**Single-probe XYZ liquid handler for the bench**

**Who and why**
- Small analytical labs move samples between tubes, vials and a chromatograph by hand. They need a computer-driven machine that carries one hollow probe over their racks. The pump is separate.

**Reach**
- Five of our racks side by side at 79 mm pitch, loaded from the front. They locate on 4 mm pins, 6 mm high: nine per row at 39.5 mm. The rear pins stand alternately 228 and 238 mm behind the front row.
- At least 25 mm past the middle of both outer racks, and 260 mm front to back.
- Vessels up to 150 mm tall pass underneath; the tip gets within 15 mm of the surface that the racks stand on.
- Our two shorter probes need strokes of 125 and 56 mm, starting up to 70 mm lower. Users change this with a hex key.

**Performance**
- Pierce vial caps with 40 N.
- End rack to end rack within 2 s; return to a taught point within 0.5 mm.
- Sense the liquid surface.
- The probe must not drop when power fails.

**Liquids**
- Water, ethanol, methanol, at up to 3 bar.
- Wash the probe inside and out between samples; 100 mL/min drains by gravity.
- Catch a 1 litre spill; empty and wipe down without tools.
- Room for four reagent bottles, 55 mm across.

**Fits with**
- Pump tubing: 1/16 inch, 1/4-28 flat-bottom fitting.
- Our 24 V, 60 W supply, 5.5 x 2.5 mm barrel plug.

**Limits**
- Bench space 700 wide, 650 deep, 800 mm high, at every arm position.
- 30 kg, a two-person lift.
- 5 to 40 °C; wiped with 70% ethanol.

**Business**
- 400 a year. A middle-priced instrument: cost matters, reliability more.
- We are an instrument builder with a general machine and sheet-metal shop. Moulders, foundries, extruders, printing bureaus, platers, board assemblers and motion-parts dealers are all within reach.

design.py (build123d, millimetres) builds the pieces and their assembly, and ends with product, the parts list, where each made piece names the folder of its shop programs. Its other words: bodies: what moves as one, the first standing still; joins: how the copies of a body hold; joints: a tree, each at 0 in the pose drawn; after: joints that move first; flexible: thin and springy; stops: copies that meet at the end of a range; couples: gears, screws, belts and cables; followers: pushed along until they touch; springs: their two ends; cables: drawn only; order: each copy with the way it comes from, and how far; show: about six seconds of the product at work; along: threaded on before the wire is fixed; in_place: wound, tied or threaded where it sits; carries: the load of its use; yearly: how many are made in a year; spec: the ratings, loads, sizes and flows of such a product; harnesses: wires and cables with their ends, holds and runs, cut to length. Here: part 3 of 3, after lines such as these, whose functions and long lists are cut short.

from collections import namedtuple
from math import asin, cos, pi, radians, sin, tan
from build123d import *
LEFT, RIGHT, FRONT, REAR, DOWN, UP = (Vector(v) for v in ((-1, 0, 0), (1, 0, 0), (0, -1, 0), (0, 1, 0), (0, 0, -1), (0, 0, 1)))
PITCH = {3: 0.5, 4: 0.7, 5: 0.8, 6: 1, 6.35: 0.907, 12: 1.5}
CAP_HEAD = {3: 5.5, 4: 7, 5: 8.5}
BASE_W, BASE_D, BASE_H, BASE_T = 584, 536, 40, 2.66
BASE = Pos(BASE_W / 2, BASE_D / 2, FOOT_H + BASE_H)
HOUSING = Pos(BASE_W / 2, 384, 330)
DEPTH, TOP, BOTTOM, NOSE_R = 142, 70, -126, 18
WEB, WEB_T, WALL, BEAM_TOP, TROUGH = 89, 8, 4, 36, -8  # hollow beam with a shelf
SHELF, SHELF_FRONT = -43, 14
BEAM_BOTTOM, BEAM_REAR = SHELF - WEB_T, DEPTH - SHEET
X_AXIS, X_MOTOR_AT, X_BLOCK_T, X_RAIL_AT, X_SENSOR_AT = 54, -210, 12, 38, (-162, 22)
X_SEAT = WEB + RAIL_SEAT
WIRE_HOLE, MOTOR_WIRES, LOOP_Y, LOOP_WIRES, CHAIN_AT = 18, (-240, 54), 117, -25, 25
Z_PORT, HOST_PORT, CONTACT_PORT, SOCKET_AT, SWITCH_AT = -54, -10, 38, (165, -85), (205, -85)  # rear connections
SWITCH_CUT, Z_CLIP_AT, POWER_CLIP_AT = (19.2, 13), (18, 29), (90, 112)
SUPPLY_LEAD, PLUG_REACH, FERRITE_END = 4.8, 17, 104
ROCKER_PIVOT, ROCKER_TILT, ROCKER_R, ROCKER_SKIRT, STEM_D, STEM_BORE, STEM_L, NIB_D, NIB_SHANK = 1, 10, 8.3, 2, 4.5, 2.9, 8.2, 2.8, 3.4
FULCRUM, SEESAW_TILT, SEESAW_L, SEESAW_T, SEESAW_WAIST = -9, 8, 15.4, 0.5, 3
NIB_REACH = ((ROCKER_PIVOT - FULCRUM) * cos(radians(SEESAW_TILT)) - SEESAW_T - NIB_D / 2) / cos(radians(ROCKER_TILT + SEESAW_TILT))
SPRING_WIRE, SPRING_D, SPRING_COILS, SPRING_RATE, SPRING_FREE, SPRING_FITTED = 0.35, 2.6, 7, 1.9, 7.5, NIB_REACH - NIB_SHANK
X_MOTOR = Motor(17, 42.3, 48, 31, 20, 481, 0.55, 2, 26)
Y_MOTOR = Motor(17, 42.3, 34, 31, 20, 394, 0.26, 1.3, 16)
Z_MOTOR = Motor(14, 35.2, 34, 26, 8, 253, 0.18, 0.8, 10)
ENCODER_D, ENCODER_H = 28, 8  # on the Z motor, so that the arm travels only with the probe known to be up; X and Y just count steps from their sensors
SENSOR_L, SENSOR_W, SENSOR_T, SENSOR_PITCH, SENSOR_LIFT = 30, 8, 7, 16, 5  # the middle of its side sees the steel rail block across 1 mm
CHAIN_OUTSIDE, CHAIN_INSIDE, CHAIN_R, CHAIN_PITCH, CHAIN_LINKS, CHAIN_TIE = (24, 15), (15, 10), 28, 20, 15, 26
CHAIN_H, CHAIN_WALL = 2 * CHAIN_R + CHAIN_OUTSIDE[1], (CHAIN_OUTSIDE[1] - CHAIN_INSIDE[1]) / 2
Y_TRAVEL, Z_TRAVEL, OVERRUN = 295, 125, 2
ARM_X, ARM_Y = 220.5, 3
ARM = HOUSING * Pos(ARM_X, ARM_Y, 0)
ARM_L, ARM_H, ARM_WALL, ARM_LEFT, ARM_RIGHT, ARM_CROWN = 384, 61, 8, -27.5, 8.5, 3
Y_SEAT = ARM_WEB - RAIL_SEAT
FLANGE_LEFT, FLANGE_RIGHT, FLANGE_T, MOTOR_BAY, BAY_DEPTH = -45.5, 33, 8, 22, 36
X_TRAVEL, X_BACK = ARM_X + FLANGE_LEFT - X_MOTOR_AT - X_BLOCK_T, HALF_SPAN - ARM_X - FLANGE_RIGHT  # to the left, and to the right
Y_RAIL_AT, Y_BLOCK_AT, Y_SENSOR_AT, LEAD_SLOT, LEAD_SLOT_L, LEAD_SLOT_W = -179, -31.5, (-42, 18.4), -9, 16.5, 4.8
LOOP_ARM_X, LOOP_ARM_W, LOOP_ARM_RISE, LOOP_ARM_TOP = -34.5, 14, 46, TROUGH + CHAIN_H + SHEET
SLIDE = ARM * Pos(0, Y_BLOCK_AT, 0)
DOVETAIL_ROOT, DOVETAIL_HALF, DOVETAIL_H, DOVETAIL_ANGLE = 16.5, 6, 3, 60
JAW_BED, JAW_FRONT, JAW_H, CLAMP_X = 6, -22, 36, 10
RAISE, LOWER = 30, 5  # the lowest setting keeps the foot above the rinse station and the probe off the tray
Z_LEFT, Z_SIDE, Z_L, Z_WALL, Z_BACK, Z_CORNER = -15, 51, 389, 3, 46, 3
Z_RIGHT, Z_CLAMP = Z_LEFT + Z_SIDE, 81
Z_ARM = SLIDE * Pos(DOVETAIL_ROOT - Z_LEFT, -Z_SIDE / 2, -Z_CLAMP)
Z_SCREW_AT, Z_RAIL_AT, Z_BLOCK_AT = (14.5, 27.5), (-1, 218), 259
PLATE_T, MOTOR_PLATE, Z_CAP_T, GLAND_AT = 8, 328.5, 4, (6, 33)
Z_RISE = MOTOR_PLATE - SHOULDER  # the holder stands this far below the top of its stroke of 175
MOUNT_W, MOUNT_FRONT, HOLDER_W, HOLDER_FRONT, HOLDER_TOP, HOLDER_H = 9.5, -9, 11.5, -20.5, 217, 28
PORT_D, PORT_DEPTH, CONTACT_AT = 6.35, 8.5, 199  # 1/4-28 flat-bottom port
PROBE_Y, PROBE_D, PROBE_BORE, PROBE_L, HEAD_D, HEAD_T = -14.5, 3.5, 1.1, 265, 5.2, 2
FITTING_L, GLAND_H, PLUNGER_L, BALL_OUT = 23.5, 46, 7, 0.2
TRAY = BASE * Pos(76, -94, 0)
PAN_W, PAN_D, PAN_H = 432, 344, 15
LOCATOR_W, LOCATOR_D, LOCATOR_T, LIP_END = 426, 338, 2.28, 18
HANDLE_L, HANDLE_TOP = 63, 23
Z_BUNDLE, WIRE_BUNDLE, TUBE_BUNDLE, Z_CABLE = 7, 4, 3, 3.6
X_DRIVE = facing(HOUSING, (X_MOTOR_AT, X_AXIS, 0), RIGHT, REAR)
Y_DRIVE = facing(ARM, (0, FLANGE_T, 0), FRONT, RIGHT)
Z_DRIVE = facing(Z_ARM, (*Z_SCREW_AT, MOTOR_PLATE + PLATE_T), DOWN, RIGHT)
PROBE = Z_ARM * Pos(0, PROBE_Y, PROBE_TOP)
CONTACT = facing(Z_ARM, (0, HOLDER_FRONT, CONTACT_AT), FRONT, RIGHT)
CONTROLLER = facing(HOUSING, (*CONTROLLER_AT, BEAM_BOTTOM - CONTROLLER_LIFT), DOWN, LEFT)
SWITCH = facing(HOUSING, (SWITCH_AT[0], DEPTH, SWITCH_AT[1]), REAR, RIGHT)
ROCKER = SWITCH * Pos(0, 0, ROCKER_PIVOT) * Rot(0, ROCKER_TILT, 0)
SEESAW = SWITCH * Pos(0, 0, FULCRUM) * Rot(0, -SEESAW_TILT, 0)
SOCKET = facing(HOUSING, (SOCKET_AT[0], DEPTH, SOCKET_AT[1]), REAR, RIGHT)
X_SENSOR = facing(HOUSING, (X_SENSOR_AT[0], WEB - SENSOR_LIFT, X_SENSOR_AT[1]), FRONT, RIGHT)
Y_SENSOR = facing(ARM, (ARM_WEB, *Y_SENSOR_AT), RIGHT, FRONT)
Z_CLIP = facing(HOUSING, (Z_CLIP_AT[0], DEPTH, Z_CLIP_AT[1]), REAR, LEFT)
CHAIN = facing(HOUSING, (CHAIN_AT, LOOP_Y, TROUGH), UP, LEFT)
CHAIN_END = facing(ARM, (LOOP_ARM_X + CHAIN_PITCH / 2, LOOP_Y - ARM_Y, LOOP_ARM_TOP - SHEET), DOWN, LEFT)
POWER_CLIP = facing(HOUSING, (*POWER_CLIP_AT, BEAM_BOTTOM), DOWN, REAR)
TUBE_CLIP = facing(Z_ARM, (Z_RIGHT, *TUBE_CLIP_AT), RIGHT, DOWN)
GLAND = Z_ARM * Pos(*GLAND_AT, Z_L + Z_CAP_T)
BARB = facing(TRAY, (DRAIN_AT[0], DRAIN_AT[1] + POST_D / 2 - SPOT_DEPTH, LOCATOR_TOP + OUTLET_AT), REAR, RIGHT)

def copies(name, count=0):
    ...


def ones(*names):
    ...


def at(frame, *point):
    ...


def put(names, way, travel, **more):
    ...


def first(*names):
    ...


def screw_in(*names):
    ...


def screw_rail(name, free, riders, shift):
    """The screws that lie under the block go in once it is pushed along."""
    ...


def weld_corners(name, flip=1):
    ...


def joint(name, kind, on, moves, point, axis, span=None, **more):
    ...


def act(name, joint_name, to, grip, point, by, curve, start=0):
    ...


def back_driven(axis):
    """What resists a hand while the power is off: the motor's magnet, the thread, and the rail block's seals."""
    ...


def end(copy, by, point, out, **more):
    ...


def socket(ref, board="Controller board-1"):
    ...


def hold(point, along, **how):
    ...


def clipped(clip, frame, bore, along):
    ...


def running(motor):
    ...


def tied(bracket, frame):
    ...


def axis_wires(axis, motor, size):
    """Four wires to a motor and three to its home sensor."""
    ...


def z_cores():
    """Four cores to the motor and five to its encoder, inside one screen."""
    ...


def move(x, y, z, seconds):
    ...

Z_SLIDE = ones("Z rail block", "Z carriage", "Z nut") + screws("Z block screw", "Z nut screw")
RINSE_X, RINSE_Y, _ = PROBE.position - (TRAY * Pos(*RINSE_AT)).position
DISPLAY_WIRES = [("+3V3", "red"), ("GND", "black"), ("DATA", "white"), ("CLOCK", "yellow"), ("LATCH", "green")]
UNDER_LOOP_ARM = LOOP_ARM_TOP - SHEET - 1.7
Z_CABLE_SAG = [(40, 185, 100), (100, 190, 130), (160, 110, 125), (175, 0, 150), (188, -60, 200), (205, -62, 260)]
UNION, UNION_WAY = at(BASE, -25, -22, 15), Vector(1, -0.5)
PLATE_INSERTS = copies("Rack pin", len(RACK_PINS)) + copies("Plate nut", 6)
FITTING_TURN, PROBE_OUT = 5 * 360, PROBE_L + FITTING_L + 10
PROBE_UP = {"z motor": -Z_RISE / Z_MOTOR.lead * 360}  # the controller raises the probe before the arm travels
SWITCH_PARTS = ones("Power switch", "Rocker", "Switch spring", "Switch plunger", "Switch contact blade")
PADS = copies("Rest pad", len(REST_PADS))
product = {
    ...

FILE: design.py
    # The base's studs are welded by capacitor discharge; the corners of base and pan, and the pan's studs all round, by TIG; the probe by laser round its top, which is then ground flat.
    # Pads and overlay are self-adhesive. Nuts and rack pins that stand as pressed are self-clinching
    "joins": [
        *[[copy, "Base-1", "weld"] for copy in copies("Weld stud", 4) + copies("Base weld", 4)], *[[copy, "Drip pan-1", "weld"] for copy in copies("Locating stud", 4) + copies("Pan weld", 4)],
        *[[copy, "Rear panel-1", "press"] for copy in copies("Panel nut", 3)], *[[copy, "Loop arm-1", "press"] for copy in copies("Loop arm nut", 2)],
        *[[copy, "Locator plate-1", "press"] for copy in PLATE_INSERTS], *[[copy, "Locator plate-1", "glue"] for copy in PADS],
        ["Bush-1", "Right upright-1", "press"], ["Bush-2", "End cap-1", "press"], ["Bush-3", "Z bearing plate-1", "press"], *[[copy, "X beam-1", "snap"] for copy in copies("Grommet", 2)],
        ["Overlay-1", "Lower cover-1", "glue"], ["Display filter-1", "Overlay-1", "glue"], *[[copy, "Lower cover-1", "glue"] for copy in copies("Light pipe", 2)], ["Power switch-1", "Rear panel-1", "snap"],
        ["Probe tube-1", "Probe head-1", "weld"], ["Cable tie-1", "Rinse post-1", "tie"],
    ],
    "joints": [
        joint("plug", "slide", "frame", "plug", at(SOCKET), REAR, [0, 12], loose=True),  # the socket's contact spring grips it
        joint("power", "hinge", "frame", "rocker", at(ROCKER), UP, [0, 2 * ROCKER_TILT], holds_by=ones("Switch plunger", "Switch contact blade")),
        joint("plunger", "slide", "rocker", "plunger", at(ROCKER, 0, 0, -NIB_REACH), Plane(ROCKER).z_dir, [0, 0.5]),
        joint("contact", "hinge", "frame", "contact", at(SEESAW), DOWN, [0, 2 * SEESAW_TILT]),
        joint("x motor", "hinge", "frame", "x screw", at(X_DRIVE), RIGHT, [v / X_MOTOR.lead * 360 for v in (-X_BACK, X_TRAVEL)], after=PROBE_UP),
        joint("x", "slide", "frame", "arm", at(HOUSING, ARM_X, X_SEAT, 0), LEFT, [-X_BACK, X_TRAVEL], after=PROBE_UP),
        joint("y motor", "hinge", "arm", "y screw", at(Y_DRIVE), REAR, [v / Y_MOTOR.lead * 360 for v in (-OVERRUN, Y_TRAVEL)]),
        joint("y", "slide", "arm", "slide", at(SLIDE, Y_SEAT, 0, 0), FRONT, [-OVERRUN, Y_TRAVEL]),
        joint("clamp", "screw", "slide", "clamp screw", at(SLIDE, CLAMP_X, JAW_FRONT, 0), FRONT, [0, 360], pitch=PITCH[4]),  # one turn frees the arm; nothing stops the screw there
        joint("height", "slide", "slide", "z arm", at(SLIDE, DOVETAIL_ROOT, 0, 0), UP, [-LOWER, RAISE], after={"clamp": 360}, holds_by=ones("Clamp jaw", "Z housing")),
        joint("z motor", "hinge", "z arm", "z screw", at(Z_DRIVE), UP, [v / Z_MOTOR.lead * 360 for v in (-Z_RISE, Z_TRAVEL)]),
        # The full stroke, which suits the tall rinse station. The stop pin leaves 125 or 56 of it, for shorter probes and stations, which are left off
        joint("z", "slide", "z arm", "head", at(Z_ARM, Z_RAIL_AT[0], Z_BACK, Z_BLOCK_AT), DOWN, [-Z_RISE, Z_TRAVEL]),
        joint("fitting", "screw", "head", "fitting", at(PROBE), UP, [0, FITTING_TURN], pitch=PITCH[PORT_D], comes_out=True),
        # The fitting clamps the probe; only with the fitting and its tube laid aside does the probe lie loose
        joint("probe", "slide", "head", "probe", at(PROBE), UP, [0, PROBE_OUT], loose=True, after={"fitting": FITTING_TURN}),
        joint("pan", "slide", "frame", "pan", at(TRAY), UP, [0, 20], comes_out=True),
        joint("plate", "slide", "pan", "plate", at(TRAY), UP, [0, 20], comes_out=True),
    ],
    "stops": [
        *[{"joint": "power", "at": tilt, "between": ones("Rocker", "Power switch")} for tilt in (0, 2 * ROCKER_TILT)],
        *[{"joint": "contact", "at": tilt, "between": ones("Switch contact blade", "Power switch")} for tilt in (0, 2 * SEESAW_TILT)],
        {"joint": "x", "at": -X_BACK, "between": ones("X carriage", "Right upright")}, {"joint": "x", "at": X_TRAVEL, "between": ones("X carriage", "Motor block")},
        {"joint": "y", "at": -OVERRUN, "between": ones("Y carriage", "Arm flange")}, {"joint": "y", "at": Y_TRAVEL, "between": ones("Y carriage", "End cap")},
        {"joint": "z", "at": -Z_RISE, "between": ones("Z carriage", "Z motor plate")}, {"joint": "z", "at": Z_TRAVEL, "between": ones("Z carriage", "Z bearing plate")},
        {"joint": "height", "at": RAISE, "between": ["Height stop screw-1", "Y carriage-1"]}, {"joint": "height", "at": -LOWER, "between": ["Height stop screw-2", "Y carriage-1"]},
    ],
    "followers": [{"joint": "plunger", "between": ones("Switch plunger", "Switch contact blade"), "toward": -1}, {"joint": "contact", "between": ones("Switch contact blade", "Switch plunger"), "toward": 1}],
    "springs": [{"copy": "Switch spring-1", "from": ["rocker", at(ROCKER)], "to": ["plunger", at(ROCKER, 0, 0, -SPRING_FITTED)]}],
    "couples": [{"follows": a.lower(), "drive": a.lower() + " motor", "ratio": m.lead / 360, "starts": m.lead // 2, "between": ones(a + " nut", a + " lead screw")} for a, m in zip("XYZ", (X_MOTOR, Y_MOTOR, Z_MOTOR))],
    "order": [
        first("Base-1"), *weld_corners("Base weld", -1), put(copies("Weld stud", 4), DOWN, 45), put(copies("Leg", 4), DOWN, 45), put(copies("Foot", 4), DOWN, 10), *screw_in("Foot screw"),
        {"group": "gantry", "steps": [
            first("X beam-1"), put(ones("X rail", "X rail block"), FRONT, 100), *screw_rail("X rail screw", 6, ["X rail block-1"], LEFT * 120),
            put(copies("Sensor spacer", 2), FRONT, 20), put("Home sensor-1", FRONT, 20), *screw_in("X sensor screw"), put("Grommet-1", UP, 10), put("Grommet-2", DOWN, 10),
            put("Left upright-1", LEFT, 20), *screw_in("Left beam screw"),
            {"group": "right side", "steps": [first("Right upright-1"), put("Bush-1", LEFT, 10)]}, put("@right side", RIGHT, 20), *screw_in("Right beam screw"),
            {"group": "x drive", "steps": [  # it goes in, and comes out for service, between the standing uprights
                first("Motor block-1"), put(ones("X motor", "X lead screw"), LEFT, X_MOTOR.screw + 10), *screw_in("X motor screw"),
                {"group": "x carriage", "steps": [first("X carriage-1"), put("X nut-1", LEFT, 20), *screw_in("X nut screw")]}, put("@x carriage", RIGHT, 120)]},
            {"put": ["@x drive"], "path": [[-6.5, 0, 0], [0, 0, 120]]}, *screw_in("Motor block screw", "X block screw"),
            {"group": "chain", "steps": [first("Loop arm-1"), put(copies("Loop arm nut", 2), UP, 5), put(["Cable chain-1", *copies("Chain bracket", 2)], DOWN, 20), *screw_in("Moving chain screw")]},
            put("@chain", UP, 80), *screw_in("Loop arm screw", "Fixed chain screw"),
            put(copies("Controller standoff", 4), DOWN, 10), put("Controller board-1", DOWN, 20), *screw_in("Controller screw"),
            put(copies("Display standoff", 2), FRONT, 10), put("Display board-1", FRONT, 20), *screw_in("Display screw")]},
        put("@gantry", UP, 30), *screw_in("Upright screw"),
        {"group": "y arm", "steps": [
            first("Y arm-1"), put(ones("Y rail", "Y rail block"), RIGHT, 40), *screw_rail("Y rail screw", 12, ["Y rail block-1"], FRONT * 80),
            put("Home sensor-2", RIGHT, 40), *screw_in("Y sensor screw"), put("Y carriage-1", RIGHT, 40), *screw_in("Y block screw"), put("Y nut-1", FRONT, 20), *screw_in("Y nut screw"),
            {"group": "y drive", "steps": [first("Arm flange-1"), put(ones("Y motor", "Y lead screw"), REAR, Y_MOTOR.screw + 10), *screw_in("Y motor screw")]},
            put("@y drive", REAR, Y_MOTOR.screw + 10), *screw_in("Arm screw"),
            {"group": "arm end", "steps": [first("End cap-1"), put("Bush-2", REAR, 10)]}, put("@arm end", FRONT, 40), *screw_in("End cap screw")]},
        put("@y arm", FRONT, 60), *screw_in("Flange screw"),
        put("Wire clip-1", DOWN, 20), *screw_in("Power clip screw"),
        {"group": "panel", "steps": [first("Rear panel-1"), put(copies("Panel nut", 3), UP, 5), put(SWITCH_PARTS, REAR, 25), put("Power socket-1", REAR, 25), put("Socket nut-1", FRONT, 20)]},
        put("@panel", REAR, 40), *screw_in("Panel screw"),
        {"group": "front", "steps": [first("Lower cover-1"), put("Overlay-1", FRONT, 5), put(["Display filter-1", *copies("Light pipe", 2)], REAR, 5)]}, put("@front", FRONT, 160), *screw_in("Lower cover screw", "Ledge screw"),
        put("Upper cover-1", UP, 120), *screw_in("Upper cover screw"), put("Z cable clip-1", REAR, 20), *screw_in("Z clip screw"),
        {"group": "z arm", "steps": [
            first("Z housing-1"),
            {"group": "z slide", "steps": [first("Z rail-1", "Z rail block-1"), put("Z carriage-1", FRONT, 20), *screw_in("Z block screw"), put("Z nut-1", DOWN, 20), *screw_in("Z nut screw")]},
            put("@z slide", UP, 290), *screw_rail("Z rail screw", 5, Z_SLIDE, DOWN * Z_TRAVEL),
            {"group": "z bearing", "steps": [first("Z bearing plate-1"), put("Bush-3", UP, 10)]}, put("@z bearing", DOWN, 100),
            {"group": "z drive", "steps": [first("Z motor plate-1"), put(ones("Z motor", "Z encoder", "Z lead screw"), UP, Z_MOTOR.screw + 10), *screw_in("Z motor screw")]}, put("@z drive", UP, 320),
            *screw_in("Plate side screw", "Plate rear screw"), put("Z cap-1", UP, 20), *screw_in("Z cap screw", "Stop pin"), put("Strain relief-1", UP, 10),
            put("Tube clip-1", RIGHT, 10), *screw_in("Tube clip screw"),
            put("Z foot-1", DOWN, 20), *screw_in("Z foot screw"), put("Guide insert-1", DOWN, 20), put("Guide foot-1", DOWN, 20), *screw_in("Guide foot screw"),
            put("Mounting block-1", FRONT, 20), *screw_in("Mount screw"), put("Probe holder-1", FRONT, 25), *screw_in("Holder screw", "Height stop screw")]},
        {"put": ["@z arm"], "path": [[0, -4, 0], [60, 0, 0]]}, put("Clamp jaw-1", FRONT, 20), {"put": ["Clamp screw-1"], "path": [[0, -40, 0], [40, 0, 0]]},
        {"group": "probe", "steps": [first("Probe head-1"), put("Probe tube-1", DOWN, 20)]}, put("@probe", UP, PROBE_L + 20), put("Tube fitting-1", UP, 12),
        put("Contact plunger-1", FRONT, 10), put("Contact tab-1", FRONT, 10), put("Contact nut-1", FRONT, 10),
        {"group": "pan", "steps": [first("Drip pan-1"), *weld_corners("Pan weld"), put(copies("Locating stud", 4), UP, 20)]}, put("@pan", UP, 20),
        {"group": "tray", "steps": [
            first("Locator plate-1"), put(PLATE_INSERTS, DOWN, 12), put(PADS, DOWN, 10), put("Bottle holder-1", UP, 20), put(copies("Divider", 3), UP, 40), *screw_in("Divider screw"),
            {"group": "rinse station", "steps": [first("Drain post-1"), put("Waste barb-1", REAR, 8), put("Overflow tube-1", FRONT, 10), put("Rinse post-1", FRONT, 10), {"put": ["Cable tie-1"], "in_place": "tied"}]},
            put("@rinse station", UP, 10), *screw_in("Post screw")]},
        {"put": ["@tray"], "path": [[0, 0, PAN_H], [0, -360, 0]]}, put("Supply plug-1", REAR, 30),
    ],
    "harnesses": [
        {"name": "X axis", "after": "@gantry",
         "ends": {"board": socket("J2"), "motor": end("X motor-1", "lead", at(HOUSING, X_MOTOR_AT - 42, X_AXIS, -X_MOTOR.side / 2), DOWN, row=list(REAR)),
                  "sensor": end("Home sensor-1", "JST SH 3", at(X_SENSOR, -SENSOR_L / 2, 0, SENSOR_T / 2), LEFT, row=list(UP))},
         "holds": {"fork": hold(at(HOUSING, *MOTOR_WIRES, SHELF - 2), DOWN)},
         "runs": [{"via": ["fork", 105, at(HOUSING, -228, 64, -88), "board"], "cover": "sleeve"}, ["motor", 33, "fork"], ["sensor", 134, at(HOUSING, -228, 82, 12), at(HOUSING, -238, 80, -28), "fork"]],
         "wires": axis_wires("X", X_MOTOR, "AWG24")},
        {"name": "Display", "after": "@gantry", "ends": {"board": socket("J5"), "display": socket("J1", "Display board-1")},
         "runs": [{"via": ["board", 100, at(HOUSING, -195, 36, -100), "display"], "cover": "twisted"}],
         "wires": [[net, f"board.{k + 1}", f"display.{k + 1}", "AWG28 " + colour, 0.1] for k, (net, colour) in enumerate(DISPLAY_WIRES)]},
        {"name": "Y axis", "after": "Power clip screw-1",
         "ends": {"board": {**socket("J3"), "fitted_in_place": True}, "motor": end("Y motor-1", "lead", at(ARM, 0, FLANGE_T + 28, Y_MOTOR.side / 2), UP, row=list(RIGHT)),
                  "sensor": end("Home sensor-2", "JST SH 3", at(Y_SENSOR, -SENSOR_L / 2, 0, SENSOR_T / 2), REAR, row=list(UP), fitted_in_place=True)},
         "holds": {"fork": hold(at(ARM, -14, 46, 46), (-0.6, 0.8, 0)), "arm": hold(at(ARM, LOOP_ARM_X, 72, UNDER_LOOP_ARM), REAR, tie="Loop arm-1"),
                   "tip": tied("Chain bracket-2", CHAIN_END), "root": tied("Chain bracket-1", CHAIN)},
         "runs": [["motor", 33, "fork"], ["sensor", 85, at(ARM, LEAD_SLOT, -6, 19), at(ARM, LEAD_SLOT, 10, 26), "fork"], ["fork", 40, "arm", 70, at(ARM, LOOP_ARM_X - 30, 100, 56), "tip"],
                  {"via": ["root", CHAIN_LINKS * CHAIN_PITCH + 2 * CHAIN_TIE, at(HOUSING, 240, LOOP_Y, TROUGH + CHAIN_H / 2), "tip"], "chain": True},
                  {"via": ["root", 165, at(HOUSING, LOOP_WIRES, LOOP_Y, TROUGH - 10), at(HOUSING, LOOP_WIRES, LOOP_Y, BEAM_BOTTOM), at(HOUSING, LOOP_WIRES, 96, -92), "board"], "cover": "sleeve"}],
         "wires": axis_wires("Y", Y_MOTOR, "AWG26 flex")},

        {"name": "Power", "after": "Panel screw-1",
         "ends": {"board": socket("J1"), "jack": end("Power socket-1", "solder", at(SOCKET, 0, -2, -18.5), FRONT, row=list(UP), pitch=4),
                  "switch": end("Power switch-1", "spade 4.8", at(SWITCH, 3.5, 0, -20), FRONT, row=list(RIGHT), pitch=7)},
         "holds": {"fork": hold(at(HOUSING, 140, 92, -75), LEFT), "clip": clipped("Wire clip-1", POWER_CLIP, WIRE_BUNDLE, LEFT)},
         "runs": [["jack", 44, "fork"], ["switch", 85, "fork"], {"via": ["fork", 65, "clip", 170, at(HOUSING, -20, 116, -100), "board"], "cover": "twisted"}],
         "wires": [["SUPPLY", "jack.1", "switch.1", "AWG20 red", 2.5], ["VIN", "switch.2", "board.1", "AWG20 red", 2.5], ["GND", "jack.2", "board.2", "AWG20 black", 2.5]]},
        # The plug of the contact port comes with a link in its stop loop; an emergency stop or a shield's switch takes the link's place.
        {"name": "Stop link", "ends": {"board": socket("J8"), "link": {"by": "splice", "at": at(CONTROLLER, CONTACT_PORT + 11.5, 72, 5), "along": list(REAR)}},
         "runs": [["board", 22, "link"]], "wires": [["IO_24V", "board.1", "link.1", "AWG22 red", 0.01], ["STOP>IO_24V", "board.2", "link.1", "AWG22 red", 0.01]]},
        # The fitting's ferrule grips the tube, and the union only lies on the plate
        {"name": "Z arm",
         "ends": {"board": {**socket("J4"), "fitted_in_place": True}, "motor": end("Z encoder-1", "lead", at(Z_ARM, *GLAND_AT, MOTOR_PLATE + PLATE_T + Z_MOTOR.length + ENCODER_H), UP, row=list(RIGHT), after="Z cap-1"),
                  "level": end("Contact tab-1", "solder", at(CONTACT, 0, 12, 1), UP), "probe": end("Probe holder-1", "fitting", at(PROBE, 0, 0, 2), UP, fitted_in_place=True),
                  "pump": {"by": "fitting", "at": UNION, "out": list(-UNION_WAY), "mates": "Pump line.union", "body": "plate"}},
         "holds": {"low": hold(at(HOUSING, Z_CLIP_AT[0] - 1, DEPTH + 7, -10), UP), "clip": clipped("Z cable clip-1", Z_CLIP, Z_BUNDLE, UP),
                   "top": hold(at(GLAND, 0, 0, GLAND_H + 8), DOWN), "gland": hold(at(GLAND, 0, 0, GLAND_H - 10), DOWN, by="Strain relief-1"),
                   "side": clipped("Tube clip-1", TUBE_CLIP, TUBE_BUNDLE, FRONT), "mount": hold(at(Z_ARM, MOUNT_W / 2 + 1, MOUNT_FRONT + 2.5, 263), DOWN, tie="Mounting block-1")},
         "runs": [["board", 150, "low"], ["pump", 700, at(BASE, -110, -5, 24), at(BASE, -145, 70, 40), at(BASE, -80, 200, 65), at(BASE, 50, 270, 70), at(BASE, 75, 272, 125), "low"],
                  {"via": ["low", 39, "clip", 700, *[at(HOUSING, *p) for p in Z_CABLE_SAG], at(GLAND, -40, -25, 20), at(GLAND, -20, -10, 75), "top"], "cover": "white spiral"},
                  ["top", 18, "gland", 50, "motor"], ["top", 200, at(Z_ARM, 30, 62, 380), at(Z_ARM, 38, 60, 310), "side"],
                  ["side", 250, at(Z_ARM, 45, -45, 310), at(Z_ARM, 10, -35, 315), "probe"],  # the tube hangs free, and swings aside with its fitting for a change of probe
                  ["side", 190, at(Z_ARM, 52, -30, 310), at(Z_ARM, 22, -18, 325), "mount", 60, at(CONTACT, 6, 32, 1), "level"]],
         "cables": [{"kind": "4x0.14+5x0.05 screened robot cable grey", "d": Z_CABLE, "from": "board", "to": "motor", "cores": z_cores()},
                    {"kind": "micro coax white", "d": 1.4, "from": "board", "to": "level", "cores": [["PROBE", "12", "1", "white", 0], ["GUARD", "6", None, "screen", 0]]},  # the screen is cut back at the tag
                    {"kind": "clear FEP hose 1.6x1", "d": 1.6, "from": "pump", "to": "probe"}]},
        # Until a pump is connected, its line lies on the tray.
        {"name": "Pump line", "ends": {"union": {"by": "fitting", "at": UNION, "out": list(UNION_WAY), "mates": "Z arm.pump", "body": "plate"}, "pump": {"by": "open", "at": at(BASE, 305, 190, 20), "out": [0.5, -1, 0]}},
         "runs": [["union", 635, at(BASE, 50, -100, 14), at(BASE, 165, -130, 14), at(BASE, 295, -40, 22), at(BASE, 325, 110, 25), "pump"]], "cables": [{"kind": "white PTFE hose 3.2x1.6", "d": 3.2, "from": "pump", "to": "union"}]},
        # The lead of the external 24 V supply.
        {"name": "Supply lead", "ends": {"plug": end("Power socket-1", "barrel", at(SOCKET, 0, FERRITE_END, PLUG_REACH), DOWN, drawn="Supply plug-1"), "supply": {"by": "open", "at": at(BASE, 135, BASE_D / 2 + 14, -40), "out": list(UP)}},
         "runs": [["plug", 137, "supply"]], "cables": [{"kind": "2x0.5 cable black", "d": SUPPLY_LEAD, "from": "supply", "to": "plug", "amps": 2.5}]},
        {"name": "Waste", "ends": {"drain": end("Waste barb-1", "fitting", at(BARB, 0, 0, 14), REAR), "bottle": {"by": "open", "at": at(BASE, 230, BASE_D / 2 + 30, 5), "out": list(FRONT)}},
         "runs": [["drain", 545, at(BASE, -112, 170, 90), at(BASE, -30, 215, 30), at(BASE, 150, 220, 8), "bottle"]], "cables": [{"kind": "black EPDM hose 8x5", "d": 8, "from": "drain", "to": "bottle"}]},
    ],
    "show": [{"light": True, "seconds": 0.2}, move(0, 0, -Z_RISE, 0.4), move(130, 120, -Z_RISE, 0.7), move(130, 120, Z_TRAVEL, 1.4), move(130, 120, -Z_RISE, 1.4),
             move(RINSE_X, RINSE_Y, -Z_RISE, 0.9), move(RINSE_X, RINSE_Y, 60, 0.9), move(RINSE_X, RINSE_Y, -Z_RISE, 0.9), move(0, 0, -Z_RISE, 1.2), move(0, 0, 0, 0.4)],
    "carries": [{"on": ["Locator plate-1"], "newtons": 100}],
    "spec": {
        "size": [590, 558, 688], "grams": 26000, "volts": 24, "watts": 60, "range_c": [5, 40], "bar": 3,
        "mates": [["Probe holder-1", "1/4-28 port"], ["Tube fitting-1", "1/4-28 fitting"]],
        "wetted": ones("Probe tube", "Probe head", "Tube fitting", "Guide insert", "Rinse post", "Drain post", "Overflow tube", "Waste barb"), "meets": ["water", "ethanol", "methanol"],
        "work": [{"drive": axis + " motor", "by": "motor", "out": axis, "travel": travel, "newtons": thrust, "rated": round(1000 * motor.torque * running(motor) / motor.amps)}
                 for axis, motor, travel, thrust in (("x", X_MOTOR, X_BACK + X_TRAVEL, 30), ("y", Y_MOTOR, Y_TRAVEL, 20), ("z", Z_MOTOR, Z_RISE + Z_TRAVEL, 44))],
        "loads": [{"on": "Probe holder-1", "newtons": 44, "way": list(UP), "at": at(PROBE)}],
        "flows": [{"of": "water", "bar": 3, "in": at(PROBE, 0, 0, 1), "out": at(PROBE, 0, 0, 2 - PROBE_L), "bore": 1}],
        # Forces are estimates from weights, threads and the motors' detent torque
        "acts": [
            act("pull the supply's plug", "plug", 12, "Supply plug-1", at(SOCKET, 5, 0, 10), ["the bought socket's contact spring"], [[0, 0], [0.5, 8], [7, 6], [9, 0.5], [12, 0.5]]),
            act("switch on", "power", 2 * ROCKER_TILT, "Rocker-1", at(SWITCH, -6.5, 0, 4.4), ["Switch spring-1", ones("Switch plunger", "Switch contact blade")], [[0, 0], [0.5, 2.9], [8, 2.2], [9, 0.4], [2 * ROCKER_TILT, -0.7]]),
            act("push the arm along X, power off", "x", X_TRAVEL, "Y arm-1", at(ARM, ARM_RIGHT, -150, ARM_H / 2 - 4), back_driven("X"), [[0, 0], [2, 15], [10, 14], [X_TRAVEL, 14]]),
            act("pull the Z arm along Y, power off", "y", Y_TRAVEL, "Z housing-1", at(Z_ARM, Z_RIGHT, Z_SIDE / 2, 180), back_driven("Y"), [[0, 0], [2, 8.4], [10, 7.7], [Y_TRAVEL, 7.7]]),
            act("push the probe holder down, power off", "z", Z_TRAVEL, "Probe holder-1", at(Z_ARM, 0, HOLDER_FRONT, HOLDER_TOP - 6), back_driven("Z"), [[-Z_RISE, 0], [1 - Z_RISE, 13], [5 - Z_RISE, 10], [Z_TRAVEL, 10]], -Z_RISE),
            act("loosen the height clamp with a 3 mm key", "clamp", 360, "Clamp screw-1", at(SLIDE, CLAMP_X + CAP_HEAD[4] / 2, JAW_FRONT - 2, 0), [ones("Clamp screw", "Clamp jaw"), "thread preload"], [[0, 1200], [30, 300], [60, 20], [360, 20]]),
            act("lift the Z arm to its height", "height", RAISE, "Z housing-1", at(Z_ARM, Z_RIGHT, Z_SIDE / 2, 220), [ones("Z housing", "Y carriage")], [[0, 18], [2, 16], [RAISE, 16]]),
            act("fitting nut", "fitting", FITTING_TURN, "Tube fitting-1", at(PROBE, 4.3, 0, FITTING_L - 4), [ones("Tube fitting", "Probe head")], [[0, 250], [45, 60], [90, 10], [FITTING_TURN, 10]]),
            act("draw the probe out", "probe", PROBE_OUT, "Probe tube-1", at(PROBE, PROBE_D / 2, 0, -60), ["the contact plunger's spring"], [[0, 0.9], [PROBE_L - 15, 0.7], [PROBE_L - 9, 0.2], [PROBE_OUT, 0.2]]),
            act("lift", "plate", 20, "Locator plate-1", at(TRAY, -LOCATOR_W / 2, -20, HANDLE_TOP - 2), [], [[0, 13], [20, 13]]),
            act("lift the pan out to empty it", "pan", 20, "Drip pan-1", at(TRAY, -PAN_W / 2, 10 - PAN_D / 2, PAN_H - 2), [], [[0, 20], [20, 20]]),
        ],
    },
}
